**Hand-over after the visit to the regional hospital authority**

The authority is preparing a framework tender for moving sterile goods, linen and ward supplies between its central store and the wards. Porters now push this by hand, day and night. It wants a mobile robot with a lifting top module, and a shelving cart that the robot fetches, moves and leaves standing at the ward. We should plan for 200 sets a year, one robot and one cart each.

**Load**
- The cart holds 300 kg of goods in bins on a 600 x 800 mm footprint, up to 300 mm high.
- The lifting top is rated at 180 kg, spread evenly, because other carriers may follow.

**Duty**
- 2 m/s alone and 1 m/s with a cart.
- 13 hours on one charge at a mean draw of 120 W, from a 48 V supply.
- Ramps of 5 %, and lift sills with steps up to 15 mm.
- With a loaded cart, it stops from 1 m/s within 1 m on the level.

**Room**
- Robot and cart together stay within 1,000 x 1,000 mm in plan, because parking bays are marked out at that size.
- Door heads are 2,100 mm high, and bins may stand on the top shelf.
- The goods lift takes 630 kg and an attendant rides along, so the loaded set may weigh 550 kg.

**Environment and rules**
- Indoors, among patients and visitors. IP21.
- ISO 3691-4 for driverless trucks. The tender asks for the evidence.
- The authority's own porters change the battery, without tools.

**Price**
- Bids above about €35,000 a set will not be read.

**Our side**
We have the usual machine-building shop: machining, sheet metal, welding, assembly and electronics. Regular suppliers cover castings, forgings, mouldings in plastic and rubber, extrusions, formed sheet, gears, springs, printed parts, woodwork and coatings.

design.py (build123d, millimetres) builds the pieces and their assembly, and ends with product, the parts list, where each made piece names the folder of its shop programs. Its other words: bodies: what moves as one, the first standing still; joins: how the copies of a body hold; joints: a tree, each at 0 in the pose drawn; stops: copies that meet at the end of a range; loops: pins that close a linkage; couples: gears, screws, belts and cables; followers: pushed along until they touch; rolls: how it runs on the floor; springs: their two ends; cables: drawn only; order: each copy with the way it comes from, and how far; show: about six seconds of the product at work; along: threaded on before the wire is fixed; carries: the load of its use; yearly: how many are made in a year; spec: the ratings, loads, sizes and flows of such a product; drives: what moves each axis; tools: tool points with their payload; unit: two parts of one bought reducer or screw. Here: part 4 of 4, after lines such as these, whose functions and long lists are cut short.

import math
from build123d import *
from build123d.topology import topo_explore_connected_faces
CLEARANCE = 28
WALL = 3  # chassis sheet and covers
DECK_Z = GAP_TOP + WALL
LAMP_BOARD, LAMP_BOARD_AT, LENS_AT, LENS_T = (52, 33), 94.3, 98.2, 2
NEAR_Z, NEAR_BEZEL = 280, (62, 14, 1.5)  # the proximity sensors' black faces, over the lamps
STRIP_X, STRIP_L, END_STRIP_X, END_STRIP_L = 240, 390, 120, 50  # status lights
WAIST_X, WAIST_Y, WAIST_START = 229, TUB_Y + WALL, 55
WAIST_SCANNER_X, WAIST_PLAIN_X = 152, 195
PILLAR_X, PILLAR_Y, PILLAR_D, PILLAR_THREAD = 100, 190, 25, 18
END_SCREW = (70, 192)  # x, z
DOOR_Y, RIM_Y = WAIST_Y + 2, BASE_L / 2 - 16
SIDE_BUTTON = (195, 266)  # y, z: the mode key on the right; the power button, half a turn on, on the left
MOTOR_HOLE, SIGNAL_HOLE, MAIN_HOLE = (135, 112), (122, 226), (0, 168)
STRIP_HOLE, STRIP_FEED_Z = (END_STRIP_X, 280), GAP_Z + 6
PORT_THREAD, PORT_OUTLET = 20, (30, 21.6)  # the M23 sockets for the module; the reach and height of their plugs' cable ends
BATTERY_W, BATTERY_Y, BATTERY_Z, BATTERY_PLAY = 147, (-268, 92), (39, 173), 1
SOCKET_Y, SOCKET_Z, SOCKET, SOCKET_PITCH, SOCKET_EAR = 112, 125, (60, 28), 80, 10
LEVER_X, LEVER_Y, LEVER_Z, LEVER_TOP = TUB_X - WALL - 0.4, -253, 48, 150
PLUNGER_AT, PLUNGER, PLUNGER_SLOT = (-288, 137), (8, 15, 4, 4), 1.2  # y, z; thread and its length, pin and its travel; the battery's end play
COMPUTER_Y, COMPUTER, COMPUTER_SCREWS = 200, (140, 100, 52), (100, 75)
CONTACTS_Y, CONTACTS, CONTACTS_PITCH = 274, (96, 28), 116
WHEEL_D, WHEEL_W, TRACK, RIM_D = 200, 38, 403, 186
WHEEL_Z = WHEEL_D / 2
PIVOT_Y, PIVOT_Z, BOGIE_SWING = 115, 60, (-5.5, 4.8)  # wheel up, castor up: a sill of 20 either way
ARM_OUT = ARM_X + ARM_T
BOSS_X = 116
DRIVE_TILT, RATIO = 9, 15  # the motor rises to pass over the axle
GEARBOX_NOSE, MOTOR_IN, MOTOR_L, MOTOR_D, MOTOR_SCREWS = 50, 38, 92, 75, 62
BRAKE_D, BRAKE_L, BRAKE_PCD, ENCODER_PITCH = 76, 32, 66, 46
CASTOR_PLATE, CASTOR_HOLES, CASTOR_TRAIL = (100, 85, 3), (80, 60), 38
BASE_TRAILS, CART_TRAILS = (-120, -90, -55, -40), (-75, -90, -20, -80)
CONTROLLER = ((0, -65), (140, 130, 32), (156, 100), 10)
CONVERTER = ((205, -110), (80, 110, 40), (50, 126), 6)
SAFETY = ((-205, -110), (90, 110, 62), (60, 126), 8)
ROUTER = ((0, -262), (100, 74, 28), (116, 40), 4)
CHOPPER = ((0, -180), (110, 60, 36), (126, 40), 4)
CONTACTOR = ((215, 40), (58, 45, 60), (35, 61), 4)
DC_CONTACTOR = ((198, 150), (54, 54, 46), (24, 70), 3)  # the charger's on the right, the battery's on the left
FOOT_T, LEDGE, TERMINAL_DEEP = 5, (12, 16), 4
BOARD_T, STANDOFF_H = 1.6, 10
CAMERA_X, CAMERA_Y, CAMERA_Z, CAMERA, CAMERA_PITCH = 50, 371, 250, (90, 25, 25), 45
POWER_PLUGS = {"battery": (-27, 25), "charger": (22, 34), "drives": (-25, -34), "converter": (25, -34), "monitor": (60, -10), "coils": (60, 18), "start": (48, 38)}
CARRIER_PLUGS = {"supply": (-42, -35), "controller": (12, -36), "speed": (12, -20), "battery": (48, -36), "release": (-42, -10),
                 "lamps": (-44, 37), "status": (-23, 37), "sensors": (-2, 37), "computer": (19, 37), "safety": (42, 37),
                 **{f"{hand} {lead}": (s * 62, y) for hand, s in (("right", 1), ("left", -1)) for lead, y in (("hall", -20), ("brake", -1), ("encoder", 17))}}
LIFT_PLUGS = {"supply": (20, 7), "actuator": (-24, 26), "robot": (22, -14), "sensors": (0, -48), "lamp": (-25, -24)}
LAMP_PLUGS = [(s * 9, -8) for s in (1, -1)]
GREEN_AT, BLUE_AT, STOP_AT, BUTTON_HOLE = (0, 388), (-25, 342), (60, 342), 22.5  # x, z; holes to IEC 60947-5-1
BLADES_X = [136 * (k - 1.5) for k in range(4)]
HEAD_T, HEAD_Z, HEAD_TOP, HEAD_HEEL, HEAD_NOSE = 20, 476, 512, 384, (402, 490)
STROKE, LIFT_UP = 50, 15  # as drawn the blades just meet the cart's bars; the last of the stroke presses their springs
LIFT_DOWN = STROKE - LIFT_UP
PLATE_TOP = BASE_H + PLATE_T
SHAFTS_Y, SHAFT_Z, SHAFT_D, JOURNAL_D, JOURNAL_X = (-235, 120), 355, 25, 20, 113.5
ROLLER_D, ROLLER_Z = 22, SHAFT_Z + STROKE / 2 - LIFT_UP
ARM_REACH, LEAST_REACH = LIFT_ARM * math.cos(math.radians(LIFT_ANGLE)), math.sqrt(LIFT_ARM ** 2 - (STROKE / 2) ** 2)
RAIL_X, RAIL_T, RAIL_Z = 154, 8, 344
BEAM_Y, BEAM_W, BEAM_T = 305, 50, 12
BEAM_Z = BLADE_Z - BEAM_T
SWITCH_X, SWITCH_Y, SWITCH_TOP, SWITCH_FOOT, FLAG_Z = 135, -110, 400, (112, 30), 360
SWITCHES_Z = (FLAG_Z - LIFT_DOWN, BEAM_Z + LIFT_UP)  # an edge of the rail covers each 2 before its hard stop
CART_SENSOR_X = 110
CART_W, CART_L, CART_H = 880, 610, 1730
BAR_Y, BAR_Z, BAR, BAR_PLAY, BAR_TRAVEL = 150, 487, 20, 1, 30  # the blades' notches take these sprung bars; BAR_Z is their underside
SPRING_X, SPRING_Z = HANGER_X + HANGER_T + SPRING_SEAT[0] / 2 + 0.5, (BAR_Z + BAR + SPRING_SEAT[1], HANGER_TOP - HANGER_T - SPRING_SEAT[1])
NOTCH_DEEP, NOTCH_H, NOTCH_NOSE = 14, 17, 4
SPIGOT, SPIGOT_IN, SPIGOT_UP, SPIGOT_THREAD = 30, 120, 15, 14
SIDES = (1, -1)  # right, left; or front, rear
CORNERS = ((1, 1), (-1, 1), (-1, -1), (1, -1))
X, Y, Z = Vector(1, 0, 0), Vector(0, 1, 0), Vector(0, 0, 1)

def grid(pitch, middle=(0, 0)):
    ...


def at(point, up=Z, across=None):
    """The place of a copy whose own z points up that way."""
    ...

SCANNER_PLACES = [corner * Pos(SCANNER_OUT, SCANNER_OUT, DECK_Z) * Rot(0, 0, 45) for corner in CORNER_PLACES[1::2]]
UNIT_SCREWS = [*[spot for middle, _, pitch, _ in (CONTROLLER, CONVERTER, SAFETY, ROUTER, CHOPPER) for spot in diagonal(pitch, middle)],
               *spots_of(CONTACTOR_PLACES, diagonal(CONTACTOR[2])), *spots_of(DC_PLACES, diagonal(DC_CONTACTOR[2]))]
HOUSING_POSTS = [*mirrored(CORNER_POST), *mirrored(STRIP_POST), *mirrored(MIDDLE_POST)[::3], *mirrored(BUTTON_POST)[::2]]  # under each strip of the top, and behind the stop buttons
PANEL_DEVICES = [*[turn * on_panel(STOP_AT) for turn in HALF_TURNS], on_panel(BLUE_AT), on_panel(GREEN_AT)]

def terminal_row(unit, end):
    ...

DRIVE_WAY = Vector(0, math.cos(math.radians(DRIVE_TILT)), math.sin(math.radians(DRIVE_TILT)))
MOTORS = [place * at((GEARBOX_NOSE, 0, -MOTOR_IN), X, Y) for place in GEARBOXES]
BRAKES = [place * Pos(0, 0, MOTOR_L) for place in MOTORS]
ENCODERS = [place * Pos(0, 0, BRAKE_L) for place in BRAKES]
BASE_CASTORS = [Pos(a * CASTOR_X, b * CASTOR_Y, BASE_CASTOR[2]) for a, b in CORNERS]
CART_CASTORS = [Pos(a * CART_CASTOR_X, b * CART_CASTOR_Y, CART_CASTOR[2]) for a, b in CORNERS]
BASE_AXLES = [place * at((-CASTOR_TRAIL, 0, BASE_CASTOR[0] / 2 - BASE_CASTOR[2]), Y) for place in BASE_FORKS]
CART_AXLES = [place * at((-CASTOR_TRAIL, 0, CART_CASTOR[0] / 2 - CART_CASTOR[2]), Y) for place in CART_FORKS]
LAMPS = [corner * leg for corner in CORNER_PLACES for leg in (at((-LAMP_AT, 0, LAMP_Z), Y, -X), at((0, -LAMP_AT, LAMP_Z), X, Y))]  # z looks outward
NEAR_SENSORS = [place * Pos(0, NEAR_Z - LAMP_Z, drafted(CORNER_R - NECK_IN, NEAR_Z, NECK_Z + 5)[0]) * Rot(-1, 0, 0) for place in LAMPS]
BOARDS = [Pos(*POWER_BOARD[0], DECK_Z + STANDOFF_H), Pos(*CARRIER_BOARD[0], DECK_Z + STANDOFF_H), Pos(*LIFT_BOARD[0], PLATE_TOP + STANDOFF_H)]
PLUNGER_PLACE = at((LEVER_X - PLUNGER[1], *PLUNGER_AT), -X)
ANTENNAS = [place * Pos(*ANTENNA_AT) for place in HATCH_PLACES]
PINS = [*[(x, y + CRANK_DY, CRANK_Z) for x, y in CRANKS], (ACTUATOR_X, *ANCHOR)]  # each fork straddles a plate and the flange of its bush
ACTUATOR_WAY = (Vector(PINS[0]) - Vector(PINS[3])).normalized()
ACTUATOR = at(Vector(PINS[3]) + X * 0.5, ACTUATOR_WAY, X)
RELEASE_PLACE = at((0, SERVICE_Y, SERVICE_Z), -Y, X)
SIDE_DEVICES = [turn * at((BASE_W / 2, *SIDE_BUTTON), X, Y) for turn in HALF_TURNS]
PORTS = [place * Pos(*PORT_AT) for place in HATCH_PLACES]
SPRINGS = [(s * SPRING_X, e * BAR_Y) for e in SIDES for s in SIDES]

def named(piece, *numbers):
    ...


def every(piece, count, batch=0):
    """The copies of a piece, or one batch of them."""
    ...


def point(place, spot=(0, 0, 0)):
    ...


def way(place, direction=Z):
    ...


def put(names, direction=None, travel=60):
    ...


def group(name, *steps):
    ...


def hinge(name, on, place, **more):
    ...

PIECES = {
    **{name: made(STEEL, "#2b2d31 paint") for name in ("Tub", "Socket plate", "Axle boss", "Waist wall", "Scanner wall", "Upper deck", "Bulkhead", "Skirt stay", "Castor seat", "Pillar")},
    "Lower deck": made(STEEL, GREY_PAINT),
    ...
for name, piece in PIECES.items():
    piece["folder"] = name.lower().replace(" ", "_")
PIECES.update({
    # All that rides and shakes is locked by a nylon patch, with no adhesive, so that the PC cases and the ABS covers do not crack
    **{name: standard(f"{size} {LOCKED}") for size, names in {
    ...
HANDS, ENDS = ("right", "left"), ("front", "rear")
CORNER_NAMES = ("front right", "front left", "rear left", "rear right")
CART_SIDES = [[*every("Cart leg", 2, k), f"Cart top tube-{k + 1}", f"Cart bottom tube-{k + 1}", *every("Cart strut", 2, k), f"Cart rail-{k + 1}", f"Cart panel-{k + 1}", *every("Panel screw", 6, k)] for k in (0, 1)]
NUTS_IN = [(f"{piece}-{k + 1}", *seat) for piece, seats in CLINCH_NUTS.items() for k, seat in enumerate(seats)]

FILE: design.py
BODIES = {
    "base": ["Tub-1"],
    **{f"{hand} bogie": [*[f"{piece}-{k + 1}" for piece in ("Bogie arm", "Castor platform", "Pivot boss", "Gearbox housing", "Drive motor stator", "Brake body", "Encoder body", "Wheel spindle", "Spindle circlip", "Base castor plate")],
                         *[copy for piece, count in (("Pivot bush", 2), ("Motor screw", 4), ("Brake screw", 3), ("Encoder screw", 2), ("Spindle screw", 4), ("Wheel bearing inner ring", 2), ("Front castor bolt", 4)) for copy in every(piece, count, k)]]
       for k, hand in enumerate(HANDS)},
    **{f"{hand} drive wheel": [*[f"{piece}-{k + 1}" for piece in ("Wheel hub", "Drive tyre", "Drive ring", "Wheel key", "Gearbox output")], *every("Wheel bearing outer ring", 2, k), *every("Ring screw", 6, k)] for k, hand in enumerate(HANDS)},
    **{f"{hand} rotor": [f"{piece}-{k + 1}" for piece in ("Drive motor rotor", "Gearbox input", "Brake disc", "Encoder disc")] for k, hand in enumerate(HANDS)},
    **{f"{corner} {owner.lower()} {part}": [f"{owner} castor {piece}-{k + 1}"] for owner in ("Base", "Cart") for k, corner in enumerate(CORNER_NAMES) for part, piece in (("swivel", "fork"), ("castor wheel", "wheel"))},
    "rear cover": ["Rear cover-1", *every("Rear cover button", 2)],
    "battery lever": ["Battery lever-1", "Index plunger body-1", "Plunger nut-1"],
    "lever catch": ["Index plunger pin-1"],
    "battery": ["Battery-1"],
    "carriage": [*every("Carriage rail", 2), *every("Carriage beam", 2), *every("Guide bush", 2), *every("Lift blade", 4), *every("Blade head", 4), *every("Blade sleeve", 8), *every("Blade screw", 8)],
    "rear lift shaft": ["Lift shaft-1", *every("Lift arm", 2), *every("Cam follower", 2), *every("Follower nut", 2), *every("Crank", 2), *every("Pin bush", 2)],
    "front lift shaft": ["Lift shaft-2", *every("Lift arm", 2, 1), *every("Cam follower", 2, 1), *every("Follower nut", 2, 1), "Crank-3", "Pin bush-3"],
    "tie": [*every("Tie link", 2), *named("Link pin", 2, 3), *named("Pin clip", 2, 3)],
    "actuator": ["Lift actuator housing-1", "Link pin-4", "Pin clip-4"],
    "actuator rod": ["Lift actuator rod-1", "Link pin-1", "Pin clip-1"],
    **{f"{end} bar": [f"Draw bar-{k + 1}", *every("Spring seat", 2, k), *every("Bar screw", 2, k)] for k, end in enumerate(ENDS)},
    "cart": [*CART_SIDES[0], *CART_SIDES[1], *every("Spring seat", 4, 1),
             *[copy for piece, count in (("Cart arch", 2), ("Arch pad", 4), ("Panel bolt", 12), ("Arch screw", 4), ("Post screw", 8), ("Guide web", 2), ("Bar hanger", 2), ("Bar spring", 4), ("Seat screw", 4), ("Cart castor plate", 4), ("Cart castor screw", 16), ("Cart castor nut", 16), ("Post", 4),
                                          ("Post spigot", 4), ("Shelf long edge", 8), ("Shelf short edge", 8), ("Shelf hook", 8), ("Shelf board", 4)) for copy in every(piece, count)]],
}


def joined(how, first, *others):
    return [[first, other, how] for other in others]


def pairs(how, first, second, count):
    return [[f"{first}-{k}", f"{second}-{k}", how] for k in range(1, count + 1)]


JOINS = [
    # Steel is MAG welded, the shelves' aluminium TIG welded
    *joined("weld", "Tub-1", "Socket plate-1", *every("Axle boss", 2), "Lower deck-1", *every("Bulkhead", 2), *every("Skirt stay", 2)),
    *joined("weld", "Lower deck-1", *every("Bulkhead", 2), *every("Castor seat", 2), *every("Waist wall", 2), *every("Scanner wall", 2), *every("Pillar", 4)),
    *joined("weld", "Upper deck-1", *every("Waist wall", 2), *every("Scanner wall", 2), *every("Pillar", 4)),
    *pairs("weld", "Bogie arm", "Castor platform", 2), *pairs("weld", "Bogie arm", "Pivot boss", 2),
    *joined("weld", "Module plate-1", "Anchor rib-1", *every("Bearing pad", 4)),
    *joined("weld", "Lift shaft-1", *every("Lift arm", 2), *every("Crank", 2)), *joined("weld", "Lift shaft-2", *every("Lift arm", 2, 1), "Crank-3"),
    *[join for rail in every("Carriage rail", 2) for join in joined("weld", rail, *every("Carriage beam", 2))],
    *[join for k in (0, 1) for tube in ("Cart top tube", "Cart bottom tube") for join in joined("weld", f"{tube}-{k + 1}", *every("Cart leg", 2, k))],
    *[join for k in (0, 1) for piece in ("Cart rail", "Cart bottom tube") for join in joined("weld", f"{piece}-{k + 1}", *every("Cart strut", 2, k))],
    *[join for web in (*every("Guide web", 2), *every("Bar hanger", 2)) for join in joined("weld", web, *every("Cart arch", 2))],
    *pairs("weld", "Cart leg", "Arch pad", 4), *[join for k in (0, 1) for join in joined("weld", f"Cart top tube-{k + 1}", *every("Arch pad", 2, k))],
    *pairs("weld", "Post", "Post spigot", 4), *pairs("weld", "Shelf short edge", "Shelf hook", 8),
    *[join for k in range(4) for edge in every("Shelf long edge", 2, k) for join in joined("weld", edge, *every("Shelf short edge", 2, k))],
    *[join for k in range(4) for join in joined("glue", f"Shelf board-{k + 1}", *every("Shelf long edge", 2, k), *every("Shelf short edge", 2, k))],
    *[[f"Shelf hook-{k + 1}", post, "rests"] for k in range(8) for post in (named("Post", 2, 3) if k % 2 else named("Post", 1, 4))],
    *[join for k in (0, 1) for join in joined("press", f"Pivot boss-{k + 1}", *every("Pivot bush", 2, k))],
    *pairs("press", "Crank", "Pin bush", 3), ["Anchor rib-1", "Pin bush-4", "press"], *pairs("press", "Carriage beam", "Guide bush", 2),
    *[join for k in (0, 1) for join in joined("press", f"Wheel hub-{k + 1}", *every("Wheel bearing outer ring", 2, k))],
    *joined("snap", "Housing-1", *every("Access plug", 4)),
    *[[nut, sheet, "press"] for nut, sheet, _ in NUTS_IN],
    *pairs("glue", "Drive motor rotor", "Gearbox input", 2), *pairs("glue", "Drive motor rotor", "Brake disc", 2),  # retaining compound; the flats take the torque
    *pairs("press", "Drive motor rotor", "Encoder disc", 2),
    *joined("press", "Rear cover-1", *every("Rear cover button", 2)),
    *pairs("overmould", "Drive tyre", "Wheel hub", 2),
    *[join for k in range(4) for join in joined("glue", f"Corner bumper-{k + 1}", *every("Lamp lens", 2, k), *every("Lamp board", 2, k), *every("Proximity sensor", 2, k))],
    *pairs("glue", "Side status light", "Side cover", 2),  # the status lights are backed with adhesive tape
    *[[f"End status light-{k + 1}", wall, "glue"] for k, wall in enumerate(("Waist wall-1", "Scanner wall-2", "Waist wall-2", "Scanner wall-1"))],
]

DOCK_RUN = 900
JOINTS = [
    *[hinge(f"{hand} bogie", "base", at((s * (BOSS_X + ARM_OUT) / 2, PIVOT_Y, PIVOT_Z), X), range=list(BOGIE_SWING), holds_by="load") for hand, s in zip(HANDS, SIDES)],
    *[hinge(f"{hand} drive wheel", f"{hand} bogie", at((s * TRACK / 2, 0, WHEEL_Z), -X)) for hand, s in zip(HANDS, SIDES)],
    *[hinge(f"{hand} rotor", f"{hand} bogie", place * Pos(0, 0, MOTOR_L / 2)) for hand, place in zip(HANDS, MOTORS)],
    *[hinge(f"{corner} base swivel", on, place) for corner, on, place in zip(CORNER_NAMES, ("right bogie", "left bogie", "base", "base"), BASE_CASTORS)],
    *[hinge(f"{corner} base castor wheel", f"{corner} base swivel", place) for corner, place in zip(CORNER_NAMES, BASE_AXLES)],
    {"name": "lift", "type": "slide", "on": "base", "moves": "carriage", "at": [0, BEAM_Y, BEAM_Z], "axis": [0, 0, 1], "range": [-LIFT_DOWN, LIFT_UP]},
    *[hinge(f"{end} lift shaft", "base", at((0, y, SHAFT_Z), X)) for end, y in zip(("rear", "front"), SHAFTS_Y)],
    hinge("tie", "rear lift shaft", at(PINS[1], X)),
    hinge("actuator", "base", at(PINS[3], X)),
    {"name": "actuator stroke", "type": "slide", "on": "actuator", "moves": "actuator rod", "at": point(ACTUATOR, (0, 0, 150)), "axis": way(ACTUATOR)},
    # The cover does not merely stick: two ball latches hold it, and let go when their buttons are pressed
    {"name": "rear cover", "type": "slide", "on": "base", "moves": "rear cover", "at": [0, -DOOR_Y, END_SCREW[1]], "axis": [0, -1, 0], "range": [0, 600], "loose": True},
    hinge("battery lever", "base", at((0, LEVER_Y, LEVER_Z), X), range=[0, 90], after={"lever catch": PLUNGER[3]}, holds_by=["Index plunger pin-1", "Tub-1"]),
    {"name": "lever catch", "type": "slide", "on": "battery lever", "moves": "lever catch", "at": point(PLUNGER_PLACE), "axis": way(PLUNGER_PLACE), "range": [0, PLUNGER[3]],
     "holds_by": ["Index plunger pin-1", "Index plunger body-1"]},
    # The battery is drawn off its socket by its grip, and not by the lever
    {"name": "battery", "type": "slide", "on": "base", "moves": "battery", "at": [0, BATTERY_Y[0], BATTERY_Z[0]], "axis": [0, -1, 0], "range": [-BATTERY_PLAY, 450],
     "after": {"lever catch": PLUNGER[3], "battery lever": 90}, "comes_out": True},
    # The cart stands on its own castors; with the blades down the robot drives out from under it
    {"name": "dock", "type": "slide", "on": "base", "moves": "cart", "at": [0, 0, BAR_Z], "axis": [0, -1, 0], "range": [0, DOCK_RUN], "after": {"lift": -LIFT_DOWN}, "comes_out": True},
    *[{"name": f"{end} bar", "type": "slide", "on": "cart", "moves": f"{end} bar", "at": [0, s * BAR_Y, BAR_Z], "axis": [0, 0, 1], "range": [0, BAR_TRAVEL]} for end, s in zip(ENDS, SIDES)],
    *[hinge(f"{corner} cart swivel", "cart", place) for corner, place in zip(CORNER_NAMES, CART_CASTORS)],
    *[hinge(f"{corner} cart castor wheel", f"{corner} cart swivel", place) for corner, place in zip(CORNER_NAMES, CART_AXLES)],
]


def with_nuts(*sheets):
    """Each sheet gets its clinch nuts on the press, before it is welded."""
    steps = []
    for sheet in sheets:
        ways = {}
        for nut, _, place in (seat for seat in NUTS_IN if seat[1] == sheet):
            ways.setdefault(tuple(way(place)), []).append(nut)
        steps.append(group(sheet.lower(), put(sheet), *[put(nuts, direction, 15) for direction, nuts in ways.items()]))
    return steps


def castor_steps(owner, k, four, drop=12):
    """Two of the four go in from the side, over the trailing fork."""
    return [put([f"{owner} castor {part}-{k + 1}" for part in ("plate", "fork", "wheel")], -Z), put(four[:2], -Z, 160),
            *[{"put": [copy], "path": [[0, 0, -drop], [1.4 * x, 1.4 * y, 0], [0, 0, -150]]} for copy, (x, y) in zip(four[2:], grid(CASTOR_HOLES)[2:])]]


def bogie_steps(k):
    n, out, back, ahead = k + 1, X * SIDES[k], -X * SIDES[k], way(MOTORS[k])
    return [
        group(f"wheel {n}", put(f"Wheel hub-{n}"), put(f"Drive tyre-{n}", out),
              *[put([f"Wheel bearing {part} ring-{2 * k + j}" for part in ("inner", "outer")], out) for j in (1, 2)]),
        group(f"drive {n}", put([f"Gearbox {part}-{n}" for part in ("housing", "output", "input")]), put([f"Drive motor {part}-{n}" for part in ("stator", "rotor")], ahead), put(every("Motor screw", 4, k), ahead, 30),
              put([f"Brake {part}-{n}" for part in ("body", "disc")], ahead), put(every("Brake screw", 3, k), ahead), put([f"Encoder {part}-{n}" for part in ("body", "disc")], ahead, 30), put(every("Encoder screw", 2, k), ahead, 20)),
        group(f"bogie {n}", put(f"Bogie arm-{n}"), put(f"Pivot boss-{n}", back), put(f"Castor platform-{n}", Z), put(f"Pivot bush-{2 * k + 1}", back, 30), put(f"Pivot bush-{2 * k + 2}", out, 30),
              put(f"@drive {n}", back, 100), put(f"Wheel spindle-{n}", out, 90), put(every("Spindle screw", 4, k), out), put(f"@wheel {n}", out, 80), put(f"Spindle circlip-{n}", out, 40),
              put(f"Wheel key-{n}", DRIVE_WAY, 10), put(f"Drive ring-{n}", out, 40), put(every("Ring screw", 6, k), out, 30),
              *castor_steps("Base", k, every("Front castor bolt", 4, k))),
        put(f"@bogie {n}", out, 200), put(f"Bogie spacer-{n}", out, 40), put(f"Axle circlip-{n}", out, 40)]


def bumper_steps(k):
    steps = []
    for j in (2 * k, 2 * k + 1):
        out = way(LAMPS[j])
        steps += [put(f"Lamp lens-{j + 1}", out, 10), put(f"Lamp board-{j + 1}", -Z), put(f"Proximity sensor-{j + 1}", out, 25)]
    return [group(f"bumper {k + 1}", put(f"Corner bumper-{k + 1}"), *steps), put(f"@bumper {k + 1}", Z, 100)]


def pin_steps(n):
    return [put(f"Link pin-{n}", -X, 28), put(f"Pin clip-{n}", Z, 20)]


def cart_side_steps(k):
    n, out, legs = k + 1, X * SIDES[k], every("Cart leg", 2, k)
    castors = (1, 4) if k == 0 else (2, 3)
    return group(f"cart side {n}", put(legs[0]), put([f"Cart top tube-{n}", f"Cart bottom tube-{n}"], out), put(legs[1], out), put(every("Cart strut", 2, k), -Z), put(f"Cart rail-{n}", -Z),
                 put(every("Arch pad", 2, k), -out), put(f"Cart panel-{n}", out), put(every("Panel bolt", 6, k), out, 12), put(every("Panel screw", 6, k)[:3], Z, 15), put(every("Panel screw", 6, k)[3:], -Z, 15),
                 *[step for c in castors for step in (*castor_steps("Cart", c - 1, every("Cart castor nut", 4, c - 1)), put(every("Cart castor screw", 4, c - 1), Z, 30))])


def shelf_steps(k):
    longs, shorts, hooks = (every(piece, 2, k) for piece in ("Shelf long edge", "Shelf short edge", "Shelf hook"))
    return [group(f"shelf {k + 1}", put(longs[0]), put(shorts[0], X), put(shorts[1], -X), put(longs[1], -Y), put(hooks[0], X), put(hooks[1], -X), put(f"Shelf board-{k + 1}", Z)),
            {"put": [f"@shelf {k + 1}"], "path": [[0, 0, NOTCH_NOSE + 0.5], [60, 0, 0]]}]


def device_steps(place, nut, *parts):
    return [put(list(parts), way(place)), put(f"Panel nut-{nut}", way(place, -Z), 50)]


def spring_steps(k):
    """The spring is squeezed between its seats and slid in from the side."""
    n, out = k + 1, X * SIDES[k % 2]
    return [group(f"spring {n}", put(f"Spring seat-{n}"), put(f"Bar spring-{n}", Z, 20), put(f"Spring seat-{n + 4}", Z, 20)), put(f"@spring {n}", out), put(f"Bar screw-{n}", -Z, 40), put(f"Seat screw-{n}", Z, 25)]


ORDER = [
    *with_nuts(*dict.fromkeys(sheet for _, sheet, _ in NUTS_IN)),
    group("chassis", put("Tub-1"), put("Axle boss-1", X), put("Axle boss-2", -X), put("Socket plate-1", Z, 100), put(["Bulkhead-1", "Skirt stay-1"], X), put(["Bulkhead-2", "Skirt stay-2"], -X), put("@lower deck-1", Z),
          put("@castor seat-1", -Z), put("@castor seat-2", -Z), put(every("Pillar", 4), Z), *[put(f"@{wall}", Z) for wall in (*every("waist wall", 2), *every("scanner wall", 2))], put("@upper deck-1", Z, 100)),
    put("@chassis"), put(every("Deck grommet", 4), Z, 10), put(every("Cable grommet", 5), -Z, 10), put(every("Cable grommet", 5, 1), Z, 10),
    put("Battery socket-1", Y, 220), put(every("Socket screw", 2), Y, 15), put("Computer-1", Y, 170), put("Charging contacts-1", Z, 20), put(every("Floor screw", 6), -Z, 15),
    put(every("Battery runner", 2), Z, 20), put(every("Runner screw", 4), Z, 15),
    *[step for k, s in enumerate(SIDES) for step in (put(f"Battery runner-{k + 3}", X * -s, 20), put(every("Runner screw", 2, k + 2), X * -s, 15))],
    *castor_steps("Base", 2, every("Rear castor bolt", 4), 17), *castor_steps("Base", 3, every("Rear castor bolt", 4, 1), 17),
    put("Bogie axle-1", X, 320), *bogie_steps(0), *bogie_steps(1),
    put(["Motor controller-1", "Converter-1", "Safety controller-1", "Router-1", "Brake chopper-1", *every("Stop contactor", 2), *every("DC contactor", 2)], Z), put(every("Unit screw", len(UNIT_SCREWS)), Z, 15),
    put(every("Standoff", 8), Z, 15), put(["Power board-1", "Carrier board-1"], Z), put(every("Board screw", 8), Z, 15),
    *[put([f"Safety laser scanner-{n}", f"Scanner window-{n}"], Z) for n in (1, 2)], put(every("Scanner screw", 4), Z, 15),
    group("cameras", put("Camera bracket-1"), put(every("Depth camera", 2), Y), put(every("Camera screw", 4), -Y, 15)), put("@cameras", Z), put(every("Camera bracket screw", 2), Z, 12),
    group("service panel", put("Service panel-1"), *device_steps(RELEASE_PLACE, 5, "Brake release switch-1", "Brake release handle-1")),
    put("@service panel", Z), put(every("Service panel screw", 2), Z, 12),
    *[step for k in range(4) for step in bumper_steps(k)], put(every("Bumper screw", 16), Z, 12),
    *[{"put": [f"Lower corner-{k + 1}"], "path": [[0, -34, 0], [40 * a, 0, 0]][:2 * (b < 0)] + [[110 * a, 110 * b, 0]]} for k, (a, b) in enumerate(CORNERS)], put(every("Lower corner screw", 8), -Z, 12),
    *[{"put": every("End status light", 2, k), "path": [[0, 10 * s, 0], [0, 0, 8], [0, 90 * s, 0]]} for k, s in enumerate(SIDES)],
    put("Top plate-1", Z), put(every("Top plate screw", 4), Z, 30),
    *[step for n in (1, 2) for step in (group(f"compartment {n}", put(f"Compartment cover-{n}"), put(f"Module socket-{n}", Z, 20), put(f"Socket nut-{n}", -Z, 15), put(f"Antenna-{n}", Z, 20), put(f"Antenna nut-{n}", -Z, 15)), put(f"@compartment {n}", Z))],
    put(every("Compartment screw", 8), Z, 15), put(every("Module plug", 2), Z, 20),  # the plugs go on while the module hangs above, on the slack of their cables

    group("rear shaft", put("Lift shaft-1"), put(every("Crank", 2), -X, 200), put("Lift arm-1", X), put("Lift arm-2", -X), put(every("Pin bush", 2), X, 15)),
    group("front shaft", put("Lift shaft-2"), put("Crank-3", -X, 80), put("Lift arm-3", X), put("Lift arm-4", -X), put("Pin bush-3", X, 15)),
    group("carriage", put("Carriage rail-1"), put(every("Carriage beam", 2), Z), put("Carriage rail-2", -Z), put(every("Guide bush", 2), -Z)),
    *[group(f"guide {n}", put(f"Rod foot-{n}"), put(f"Guide rod-{n}", Z), put(f"Rod screw-{n}", -Z, 40)) for n in (1, 2)],
    group("housing", put("Housing-1"), *[step for n in (1, 2) for step in device_steps(PANEL_DEVICES[n - 1], n, f"Emergency stop button-{n}", f"Emergency stop head-{n}")],
          *device_steps(PANEL_DEVICES[2], 3, "Resume button-1", "Resume cap-1"), *device_steps(PANEL_DEVICES[3], 4, "Green lamp-1", "Green lens-1")),
    group("module", put("Module plate-1"), put(["Anchor rib-1", *every("Bearing pad", 4)], Z), put("Pin bush-4", X, 15), put(every("Housing post", len(HOUSING_POSTS)), Z), put(every("Foot screw", len(HOUSING_POSTS)), -Z, 20),
          put("Switch bracket-1", Z), put(every("Switch bracket screw", 2), Z, 12), put(every("End switch", 2), -X, 25), put("Cart sensor-1", -Z, 25),
          put(named("Standoff", 9, 10, 11, 12), Z, 15), put("Lift board-1", Z), put(named("Board screw", 9, 10, 11, 12), Z, 15),
          put("Board hood-1", Z), put(every("Hood screw", 2), Z, 12),
          put(every("Bearing block", 4), Z), put("@rear shaft", Z), put("@front shaft", Z), put(every("Bearing cap", 4), Z), put(every("Bearing sleeve", 8), Z, 80), put(every("Bearing screw", 8), Z, 80),
          put(every("Tie link", 2), Z), *pin_steps(2), *pin_steps(3), put(["Lift actuator housing-1", "Lift actuator rod-1"], Z, 80), *pin_steps(1), *pin_steps(4),
          put("@guide 1", Z), put("@guide 2", Z), put("@carriage", Z, 120), put(named("Cam follower", 1, 3), X, 40), put(named("Cam follower", 2, 4), -X, 40), put(named("Follower nut", 1, 3), -X, 14), put(named("Follower nut", 2, 4), X, 14),
          put(every("Rod foot screw", 8), Z, 30), put(every("Stop washer", 2), Z, 10), put(every("Stop screw", 2), Z, 20),
          put("@housing", Z, 130), put(every("Housing screw", len(HOUSING_POSTS)), Z, 20), put(every("Lift blade", 4), Z), put(every("Blade head", 4), Z), put(every("Blade sleeve", 8), Z), put(every("Blade screw", 8), Z, 130)),
    put("@module", Z, 80), put(every("Module bolt", 4), Z, 140), put(every("Access plug", 4), Z, 15),
    *[group(f"upper side cover {k + 1}", put(f"Upper side cover-{k + 1}"), *device_steps(SIDE_DEVICES[k], 6 + k, *parts))
      for k, parts in enumerate((("Mode switch-1", "Mode lock-1"), ("Power button-1", "Power cap-1")))],
    *[step for k, s in enumerate(SIDES) for step in (group(f"side cover {k + 1}", put(f"Side cover-{k + 1}"), put(f"Side status light-{k + 1}", Z, 15)),
                                                     put(f"@side cover {k + 1}", X * s, 80), put(f"@upper side cover {k + 1}", X * s), put(every("Side cover screw", 4, k), X * s, 12))],
    put("Front cover-1", Y, 110), put(every("Front cover screw", 2), Y, 12),
    put("Battery-1", -Y, 450), put("Battery lever-1", -Y, 80), put("Lever pin-1", X, 14), put("Lever pin-2", -X, 14), put(every("Lever clip", 2), -Y, 60),
    group("plunger", put(["Index plunger body-1", "Index plunger pin-1"]), put("Plunger nut-1", X, 20)), put("@plunger", -X, 20),
    group("rear cover", put("Rear cover-1"), put(every("Rear cover button", 2), -Y, 15)), put("@rear cover", -Y, 110),

    cart_side_steps(0), cart_side_steps(1),
    group("cart top", put("Cart arch-1"), put([*every("Guide web", 2), *every("Bar hanger", 2)], -Y), put("Cart arch-2", -Y, 80), put(every("Draw bar", 2), X, 620), *[step for k in range(4) for step in spring_steps(k)]),
    *[group(f"post {n}", put(f"Post-{n}"), put(f"Post spigot-{n}", -Z, 30)) for n in (1, 2, 3, 4)],
    group("rack", put("@post 2"), put("@post 3", -Y), *[step for k in range(4) for step in shelf_steps(k)], *[{"put": [f"@post {n}"], "path": [[0, 0, -NOTCH_NOSE - 0.5], [60, 0, 0]]} for n in (1, 4)]),
    group("cart", put("@cart top"), *[step for k, s in enumerate(SIDES) for step in (put(f"@cart side {k + 1}", X * s), {"put": every("Arch screw", 2, k), "path": [[-20 * s, 0, 0], [0, 0, -150]]})],
          put("@rack", Z, SPIGOT_IN + 20), *[{"put": every("Post screw", 4, k), "path": [[-36 * s, 0, 0], [0, 0, -150]]} for k, s in enumerate(SIDES)]),
    put("@cart", Z, 450),  # in use the robot drives under it with the blades down
]


def cable(d, route, finish="black rubber", leaves=None):
    """Follows a route in the base, with rounded corners. One that leaves a moving body hangs free as far as the route's start."""
    route = [Vector(p) for p in route]
    route = [p for before, p in zip([Vector(), *route], route) if (p - before).length > 1]
    ways = [(q - p).normalized() for p, q in zip(route, route[1:])]
    through = [(route[0], ways[0])]
    for corner, before, after in zip(route[1:], ways, ways[1:]):
        leg = BEND * d * math.tan(math.radians(before.get_angle(after)) / 2)
        through += [(corner - before * leg, before), (corner + after * leg, after)]
    points = [*([leaves] if leaves else []), *[("base", *spot) for spot in (*through, (route[-1], ways[-1]))]]
    return {"d": d, "finish": finish, "through": [[body, [round(v, 2) for v in spot], [round(v, 4) for v in heading]] for body, spot, heading in points]}


def hop(d, level, start, end, *via, **more):
    """Both ends are listed from the terminal outward; between them the cable runs level."""
    return cable(d, [*start, *[(*spot[:2], level) for spot in (start[-1], *via, end[-1])], *end[::-1]], **more)


def terminal(unit, end, k, side=1):
    (x, y), size, (u, v) = unit[0], unit[1], terminal_row(unit, end)[k]
    return [(side * (x + u), y + v, DECK_Z + size[2] - LEDGE[1] - TERMINAL_DEEP)]


def plug(board, name, x=0, y=0):
    u, v = (POWER_PLUGS, CARRIER_PLUGS, LIFT_PLUGS)[board][name]
    return [point(BOARDS[board], (u + x, v + y, BOARD_T + PLUG_H))]


def stub(place, spot, long):
    """Leaves a part toward its own -z."""
    return [point(place, spot), point(place, (*spot[:2], spot[2] - long))]


def computer_socket(x):
    return [(x, MAIN_HOLE[1] - 3, CLEARANCE + WALL + COMPUTER[2] - LEDGE[1])]


def port(k, x, y):
    """The back of a module's socket."""
    return [point(PORTS[k], (x, y, -10))]


def slack(k, lane):
    """From a module's plug, a loop that lets the module be lifted to reach the plug. Lane 1 is the outer one."""
    reach, z = PORT_OUTLET
    return [point(PORTS[k], (x, y, z)) for x, y in ((3 * lane, -reach), (3 * lane, -89 - 3 * lane), (-SLACK[k] - 3 * lane, -89 - 3 * lane))]


def lift_lead(name, lane):
    """From the right plug, under the carriage's rail, to a plug at the lift board's edge."""
    loop, (x, y, _) = slack(0, lane), plug(LIFT, name)[0]
    return cable(5, [*loop, (loop[-1][0], y, loop[-1][2]), (x, y, loop[-1][2])], finish=GREY_CABLE)


def panel_lead(d, device, deep, lane):
    """From the left plug, round the end of the carriage's rail, to a button on the rear face."""
    loop, (end, bend) = slack(1, lane), stub(PANEL_DEVICES[device], (0, 0, -deep), 15 + 2 * lane)
    return cable(d, [*loop, (loop[-1][0], -250, loop[-1][2]), (-178 + 3 * lane, *bend[1:]), bend, end], finish="yellow rubber" if lane > 0 else GREY_CABLE)


def battery_plug(s):
    """A pole of the power board's level plug."""
    x, y, z = plug(POWER, "battery", 5.45 * s)[0]
    return [(x, y - 3, z + 3), (x, y + 27, z + 3)]


def drive_cables(k):
    s, bogie, hand = SIDES[k], f"{HANDS[k]} bogie", HANDS[k]
    up = Vector(way(MOTORS[k], X * s))
    stator = lambda n: point(MOTORS[k], (s * (MOTOR_D / 2 - 1), 0, 56 + 6 * n))
    riser = lambda n: [(s * (MOTOR_HOLE[0] + 9), stator(n)[1] + 4, DECK_Z + 20)]
    return [*[hop(3.5, 270 + 5 * n, terminal(CONTROLLER, 1, 7 + n, s), terminal(CONTACTOR, -1, n, s), finish=colour) for n, colour in enumerate(PHASES)],
            *[hop(3.5, 280 - 5 * n, riser(n), terminal(CONTACTOR, 1, n, s), finish=colour, leaves=(bogie, stator(n), up)) for n, colour in enumerate(PHASES)],
            hop(2.5, 285, terminal(SAFETY, 1, 5 - 3 * k), terminal(CONTACTOR, -1, 3, s), finish="green rubber"),
            hop(4, 256, riser(3), plug(CARRIER, f"{hand} hall"), (s * 60, 150), finish=GREY_CABLE, leaves=(bogie, stator(3), up)),
            *[hop(4, level, [(s * (SIGNAL_HOLE[0] + x), SIGNAL_HOLE[1] + 4, DECK_Z + 8)], plug(CARRIER, f"{hand} {lead}"), finish=GREY_CABLE, leaves=(bogie, point(place, spot), DRIVE_WAY))
              for lead, level, x, place, spot in (("brake", 250, -7, BRAKES[k], (0, -26, BRAKE_L)), ("encoder", 256, 7, ENCODERS[k], (0, 0, 14)))]]


def ring_of(d, level, source, ends):
    """A lead to the first of the eight places round the robot, and on from each to the next."""
    return [hop(d, level, start, ends(j, 1)) for start, j in zip([source, *[ends(j, 0) for j in LAMP_RING]], LAMP_RING)]


BEND, PLUG_H, POWER, CARRIER, LIFT = 3.6, 2, 0, 1, 2
GREY_CABLE, POLES, PHASES = "grey rubber", ((1, "red rubber"), (-1, "black rubber")), ("brown rubber", "black rubber", "blue rubber")
LAMP_RING = (0, 1, 6, 7, 4, 5, 2, 3)
SLACK, LANE_X, LANE_Z = (47, 33), (84, 169), PLATE_TOP + 6
SCANNER_LEADS, SCANNER_DATA = ([[point(place, (x, y, 22)) for x in (-66, -88)] for place in SCANNER_PLACES] for y in (0, 14))
BATTERY_POLES = {s: [(3.6 * s, y, SOCKET_Z) for y in (SOCKET_Y + WALL + 18, MAIN_HOLE[1] - 16)] for s in SIDES}
CHARGER_POLES = {s: [(3.6 * s, y, z) for y, z in ((CONTACTS_Y, CLEARANCE + WALL + 12), (CONTACTS_Y, SOCKET_Z), (MAIN_HOLE[1] + 16, SOCKET_Z))] for s in SIDES}

# Rails
#   48 V, 40 A (64 A for 2 s): battery, socket, 6 mm2, main contactor (left), XT90, two like fuses in parallel on the power board; from there 6 mm2 to the motor controller and 1.5 mm2 to the converter.
#     The power button charges the bus through 47 ohm; the motor controller wakes, closes the main contactor, and that starts the converter. A second press shuts the robot down.
#     The chopper on the controller's terminals takes the braking energy above 57 V.
#   48 V, 30 A in: charging contacts, 6 mm2, charge contactor (right), power board. It closes when the contacts show the charger's voltage and the battery allows it over CAN.
#   24 V, 15 A: converter; 1.5 mm2 to the carrier board and, by the right socket, to the lift board. The carrier board fuses it for
#     computer and router, safety controller, sensors, brakes and lamps.
#   5 V, 0.3 A: regulator on the carrier board, for Hall sensors and encoders.
# Loads and inputs
#   Drive motors, 13 A, 32 A peak: motor controller, a stop contactor each, three wires of 2.5 mm2 beside the bogie's pivot.
#   Hall sensors and encoders: grey leads to the carrier board; its ribbon to the motor controller, and its speed lead to the safety controller, which compares the two kinds,
#     switches the scanners' fields, and allows 2 m/s alone, 1 m/s with a cart and 0.3 m/s while docking or on a sill.
#   Brakes, 24 V 0.5 A: a MOSFET each on the carrier board, fed from a safe output of the safety controller. The brake release switch goes round both, and opens the stop contactors.
#   Scanners and stop buttons (in series, by the left socket): two channels each into the safety controller, which drops both stop contactors (green wires), the brakes and the lift's relays.
#   Resume button with its lamp (by the left socket) and mode key: safety controller.
#   Ethernet (blue): computer, both scanners and safety controller to the router.
#   Lift actuator, 5 A: relay bridge on the lift board, which also takes the end switches, cart sensor and green lamp. By the right socket the safety controller gives it raise, lower
#     and enable, and reads top, bottom, cart and fault. The board measures the actuator's current: it stops on a jam. Once the current stops rising,
#     a light cart has left the floor, and the board lowers the blades to where they just meet the bars.
#   Corner lamps: a chain of 24 V and data, each board with its own address. Status lights and buzzer: MOSFETs on the carrier board.
#   CAN, on the carrier board: computer, motor controller, battery and proximity sensors. Cameras: USB to the computer.
# A cable of several cores is drawn as one; the ties that hold the cables to decks and gearboxes, and the plugs at the boards, are left out
CABLES = [
    hop(4.5, 268, BATTERY_POLES[1], terminal(DC_CONTACTOR, 1, 0, -1), finish="red rubber"),
    hop(4.5, 273, terminal(DC_CONTACTOR, -1, 0, -1), battery_plug(1), finish="red rubber"),
    hop(4.5, 268, BATTERY_POLES[-1], battery_plug(-1)),
    hop(4.5, 268, CHARGER_POLES[1], terminal(DC_CONTACTOR, 1, 0), (PILLAR_X, PILLAR_Y - 22), finish="red rubber"),
    hop(4.5, 268, terminal(DC_CONTACTOR, -1, 0), plug(POWER, "charger", 3.6), finish="red rubber"),
    hop(4.5, 268, CHARGER_POLES[-1], plug(POWER, "charger", -3.6)),
    *[hop(3, 277, plug(POWER, "coils", 0, -4 * s), terminal(DC_CONTACTOR, 1, 2, s), finish=GREY_CABLE) for s in SIDES],
    hop(2.5, 287, terminal(DC_CONTACTOR, -1, 2, -1), terminal(CONVERTER, -1, 0), (-150, 20), (150, 20), finish=GREY_CABLE),
    hop(3, 262, [(10, y, SOCKET_Z) for y in (SOCKET_Y + WALL + 18, MAIN_HOLE[1] - 12)], plug(CARRIER, "battery"), finish=GREY_CABLE),
    hop(3, SIDE_BUTTON[1], [point(SIDE_DEVICES[1], (0, 0, -44))], plug(POWER, "start"), (-140, -SIDE_BUTTON[0]), (-140, -20), finish=GREY_CABLE),
    hop(3, 280, [*stub(SIDE_DEVICES[0], (0, 0, -44), 30), (175, SIDE_BUTTON[0], 280)], terminal(SAFETY, -1, 4), (130, 150), (-140, -180), finish=GREY_CABLE),
    hop(3, 276, stub(RELEASE_PLACE, (3, 0, -44), 14), plug(CARRIER, "release"), (-60, -200), (-60, 200), finish=GREY_CABLE),
    hop(3, 273, stub(RELEASE_PLACE, (-3, 0, -44), 14), terminal(SAFETY, -1, 5), (-150, -240), finish=GREY_CABLE),
    *[lead for s, colour in POLES for lead in (
        hop(3, 264, terminal(CONTROLLER, -1, 4 + (s > 0)), terminal(CHOPPER, 1, 1 + (s > 0)), finish=colour),
        hop(4.5, 264, plug(POWER, "drives", 3.6 * s), terminal(CONTROLLER, 1, 4 - (s < 0)), finish=colour),
        hop(3, 262, plug(POWER, "converter", 2.5 * s), terminal(CONVERTER, 1, s > 0), finish=colour),
        hop(3, 258, terminal(CONVERTER, 1, 2 + (s > 0)), plug(CARRIER, "supply", 2.5 * s), (110 + 2.5 * s, 60), (40 + 2.5 * s, 190), finish=colour),
        hop(3, 272, terminal(CONVERTER, 1, 4 + (s > 0)), port(0, 3 * s, 3), finish=colour))],
    *drive_cables(0), *drive_cables(1),
    hop(5, 280, plug(CARRIER, "controller"), terminal(CONTROLLER, 1, 5), (40, 160), finish=GREY_CABLE),
    hop(3, 254, plug(POWER, "monitor"), terminal(CONTROLLER, 1, 6), finish=GREY_CABLE),

    hop(5, 274, plug(CARRIER, "computer"), computer_socket(6)),
    hop(5, 284, computer_socket(-6), terminal(ROUTER, 1, 1), finish="blue rubber"),
    hop(3, 266, plug(CARRIER, "computer", 5), terminal(ROUTER, 1, 3), (78, 215), (78, -200)),
    *[hop(2.5, 282, terminal(ROUTER, -1, 3, s), [point(place, (0, 0, -8))], (s * 258, -200)) for s, place in zip(SIDES, ANTENNAS)],
    *[hop(4, CAMERA_Z, [(s * CAMERA_X, CAMERA_Y, CAMERA_Z)], computer_socket(16 * s), (s * CAMERA_X, 320)) for s in SIDES],
    hop(5, 278, plug(CARRIER, "safety"), terminal(SAFETY, 1, 6), (-50, 190)),
    hop(5, 278, SCANNER_LEADS[0], terminal(SAFETY, 1, 4), (-168, 0), finish="yellow rubber"),
    hop(5, 278, SCANNER_LEADS[1], terminal(SAFETY, -1, 7), (-150, -225), finish="yellow rubber"),
    hop(5, 284, SCANNER_DATA[0], terminal(ROUTER, 1, 0), (-130, 0), finish="blue rubber"),
    hop(5, 275, SCANNER_DATA[1], terminal(ROUTER, -1, 2), finish="blue rubber"),
    hop(5, 282, terminal(SAFETY, -1, 6), terminal(ROUTER, -1, 1), finish="blue rubber"),
    hop(5, 283, plug(CARRIER, "speed"), terminal(SAFETY, 1, 1), finish=GREY_CABLE),
    hop(5, 278, terminal(SAFETY, 1, 7), [*port(0, 0, -3), (*port(0, 0, -3)[0][:2], 268), (170, -12, 268), (110, -20, 278)], finish=GREY_CABLE),
    hop(4, 274, terminal(SAFETY, 1, 0), port(1, 0, 0), finish="yellow rubber"),
    lift_lead("robot", 1), lift_lead("supply", -1), panel_lead(4, 0, 46, 1), panel_lead(3, 2, 44, -1),
    cable(4, [*stub(PANEL_DEVICES[0], (4, 0, -46), 17), *[(LANE_X[1], y, z) for y, z in ((-333, STOP_AT[1]), (-250, LANE_Z), (250, LANE_Z), (333, STOP_AT[1]))], *stub(PANEL_DEVICES[1], (0, 0, -46), 17)[::-1]], finish="yellow rubber"),
    *ring_of(3, 283, plug(CARRIER, "lamps"), lambda j, n: stub(LAMPS[j], (*LAMP_PLUGS[n], LAMP_BOARD_AT - BOARD_T - PLUG_H), 40)),
    *ring_of(2.5, NEAR_Z, plug(CARRIER, "sensors"), lambda j, n: stub(NEAR_SENSORS[j], (5 - 10 * n, 0, -8), 30)),
    *[hop(2.5, 244 - 2 * b, plug(CARRIER, "status", a * (2.5 + 1.25 * b)), [(a * END_STRIP_X, b * y, STRIP_FEED_Z) for y in (WAIST_Y - WALL, STRIP_HOLE[1])], *[(a * 80, 200), (a * 80, -200)][:2 * (b < 0)]) for a, b in CORNERS],
    *[cable(2.5, [(s * x, s * y, STRIP_FEED_Z - 2) for x, y in ((END_STRIP_X + END_STRIP_L / 2, WAIST_Y + 8), (WAIST_PLAIN_X + 6, WAIST_Y + 8), (STRIP_X - 6, 225), (STRIP_X + 6, 212), (STRIP_X + 6, STRIP_L / 2))]) for s in SIDES],
    hop(5, 346, [(-24, 85, 346)], plug(LIFT, "actuator"), (40, 85), leaves=("actuator", point(ACTUATOR, (-46, 0, 18)), -ACTUATOR_WAY)),
    *[hop(3, 350, [(SWITCH_X - WALL - 25 - back, SWITCH_Y, z) for back in (0, 16 + 5 * n)], plug(LIFT, "sensors", -2.5 - 5 * n), finish=GREY_CABLE) for n, z in enumerate(SWITCHES_Z)],
    hop(3, 350, [(CART_SENSOR_X, -BAR_Y, SWITCH_TOP - WALL - 25)], plug(LIFT, "sensors", 5), finish=GREY_CABLE),
    hop(3, 334, stub(PANEL_DEVICES[3], (0, 0, -36), 13), plug(LIFT, "lamp"), (LANE_X[0], -345), (LANE_X[0], -70), finish=GREY_CABLE),
]

TRAILING = {f"{corner} {owner} swivel": -90 - trail for owner, trails in (("base", BASE_TRAILS), ("cart", CART_TRAILS)) for corner, trail in zip(CORNER_NAMES, trails) if trail != -90}

product = {
    "name": "Mobile robot with lifting top module and shelving cart",
    "yearly": 200,
    "pieces": PIECES,
    "bodies": BODIES,
    "joins": JOINS,
    "joints": JOINTS,
    "stops": [
        {"joint": "lift", "at": LIFT_UP, "between": ["Carriage beam-1", "Stop washer-1"]},
        {"joint": "lift", "at": -LIFT_DOWN, "between": ["Guide bush-1", "Guide rod-1"]},
        *[{"joint": f"{end} bar", "at": z, "between": [f"Draw bar-{k + 1}", "Bar hanger-1"]} for k, end in enumerate(ENDS) for z in (0, BAR_TRAVEL)],
        {"joint": "battery lever", "at": 0, "between": ["Battery lever-1", "Battery-1"]},
        {"joint": "battery lever", "at": 90, "between": ["Battery lever-1", "Tub-1"]},
        {"joint": "battery", "at": -BATTERY_PLAY, "between": ["Battery-1", "Battery socket-1"]},
        *[stop for k, hand in enumerate(HANDS) for stop in ({"joint": f"{hand} bogie", "at": BOGIE_SWING[0], "between": [f"Bogie arm-{k + 1}", "Lower deck-1"]},
                                                            {"joint": f"{hand} bogie", "at": BOGIE_SWING[1], "between": [f"Castor platform-{k + 1}", "Lower deck-1"]})],
    ],
    "loops": [
        {"between": ["carriage", "rear lift shaft"], "type": "slot", "at": [RAIL_X + RAIL_T / 2, SHAFTS_Y[0] + ARM_REACH, ROLLER_Z], "axis": [1, 0, 0], "along": [0, 1, 0]},
        {"between": ["tie", "front lift shaft"], "at": PINS[2], "axis": [1, 0, 0]},
        {"between": ["actuator rod", "rear lift shaft"], "at": PINS[0], "axis": [1, 0, 0]},
    ],
    "couples": [{"follows": f"{hand} rotor", "drive": f"{hand} drive wheel", "ratio": RATIO * s, "between": [f"Gearbox input-{k + 1}", f"Gearbox output-{k + 1}"], "unit": True} for k, (hand, s) in enumerate(zip(HANDS, SIDES))],
    "followers": [{"joint": f"{end} bar", "between": [f"Draw bar-{k + 1}", "Blade head-3"], "toward": -1} for k, end in enumerate(ENDS)],
    "springs": [{"copy": f"Bar spring-{k + 1}", "from": [f"{ENDS[k // 2]} bar", [*spot, SPRING_Z[0]]], "to": ["cart", [*spot, SPRING_Z[1]]]} for k, spot in enumerate(SPRINGS)],
    "drives": [
        *[{"joint": f"{hand} drive wheel", "by": [f"Drive motor stator-{k + 1}", f"Drive motor rotor-{k + 1}"], "rated": 22, "peak": 55, "speed": 1146, "brake": True} for k, hand in enumerate(HANDS)],
        {"joint": "lift", "by": ["Lift actuator housing-1", "Lift actuator rod-1"], "rated": 3000, "peak": 3200, "speed": 12, "brake": True},
    ],
    # The module's rated lift, shared by all four blades; this cart stays on its castors and leans on the blades by its springs
    "tools": [{"on": "Blade head-3", "at": [BLADES_X[2], 0, HEAD_TOP], "payload_kg": 180}],
    "rolls": {"along": [0, 1, 0], "wheels": [*[[f"{hand} drive wheel", f"Drive tyre-{k + 1}"] for k, hand in enumerate(HANDS)],
                                             *[[f"{corner} {owner.lower()} castor wheel", f"{owner} castor wheel-{k + 1}"] for owner in ("Base", "Cart") for k, corner in enumerate(CORNER_NAMES)]]},
    "carries": [{"on": [board], "newtons": 736} for board in every("Shelf board", 4)],  # 300 kg in all
    "cables": CABLES,
    "order": ORDER,
    "show": [
        {"move": {"lift": LIFT_UP}, "seconds": 0.5},
        {"move": {"roll": 500, **TRAILING}, "seconds": 1.5},
        {"move": {"lift": -LIFT_DOWN}, "seconds": 1},
        {"move": {"roll": 500 + DOCK_RUN, "dock": DOCK_RUN}, "seconds": 1.5},
        {"move": {"lift": 0}, "seconds": 0.5},
        {"move": {"lift": -LIFT_DOWN}, "seconds": 0.5},
        {"move": {"roll": 500, "dock": 0}, "seconds": 1.5},
        {"move": {"lift": LIFT_UP}, "seconds": 1},
    ],
    # IP21 is for base and module, and still to be tested. The base's sockets for the module are sealed. The module's slots let drips in, so its board has a hood, and its actuator, buttons and lamp are sealed
    "spec": {"size": [CART_W, 854, CART_H], "grams": 195000, "volts": 48, "watts": 120, "run_hours": 13, "ip": 21},
}
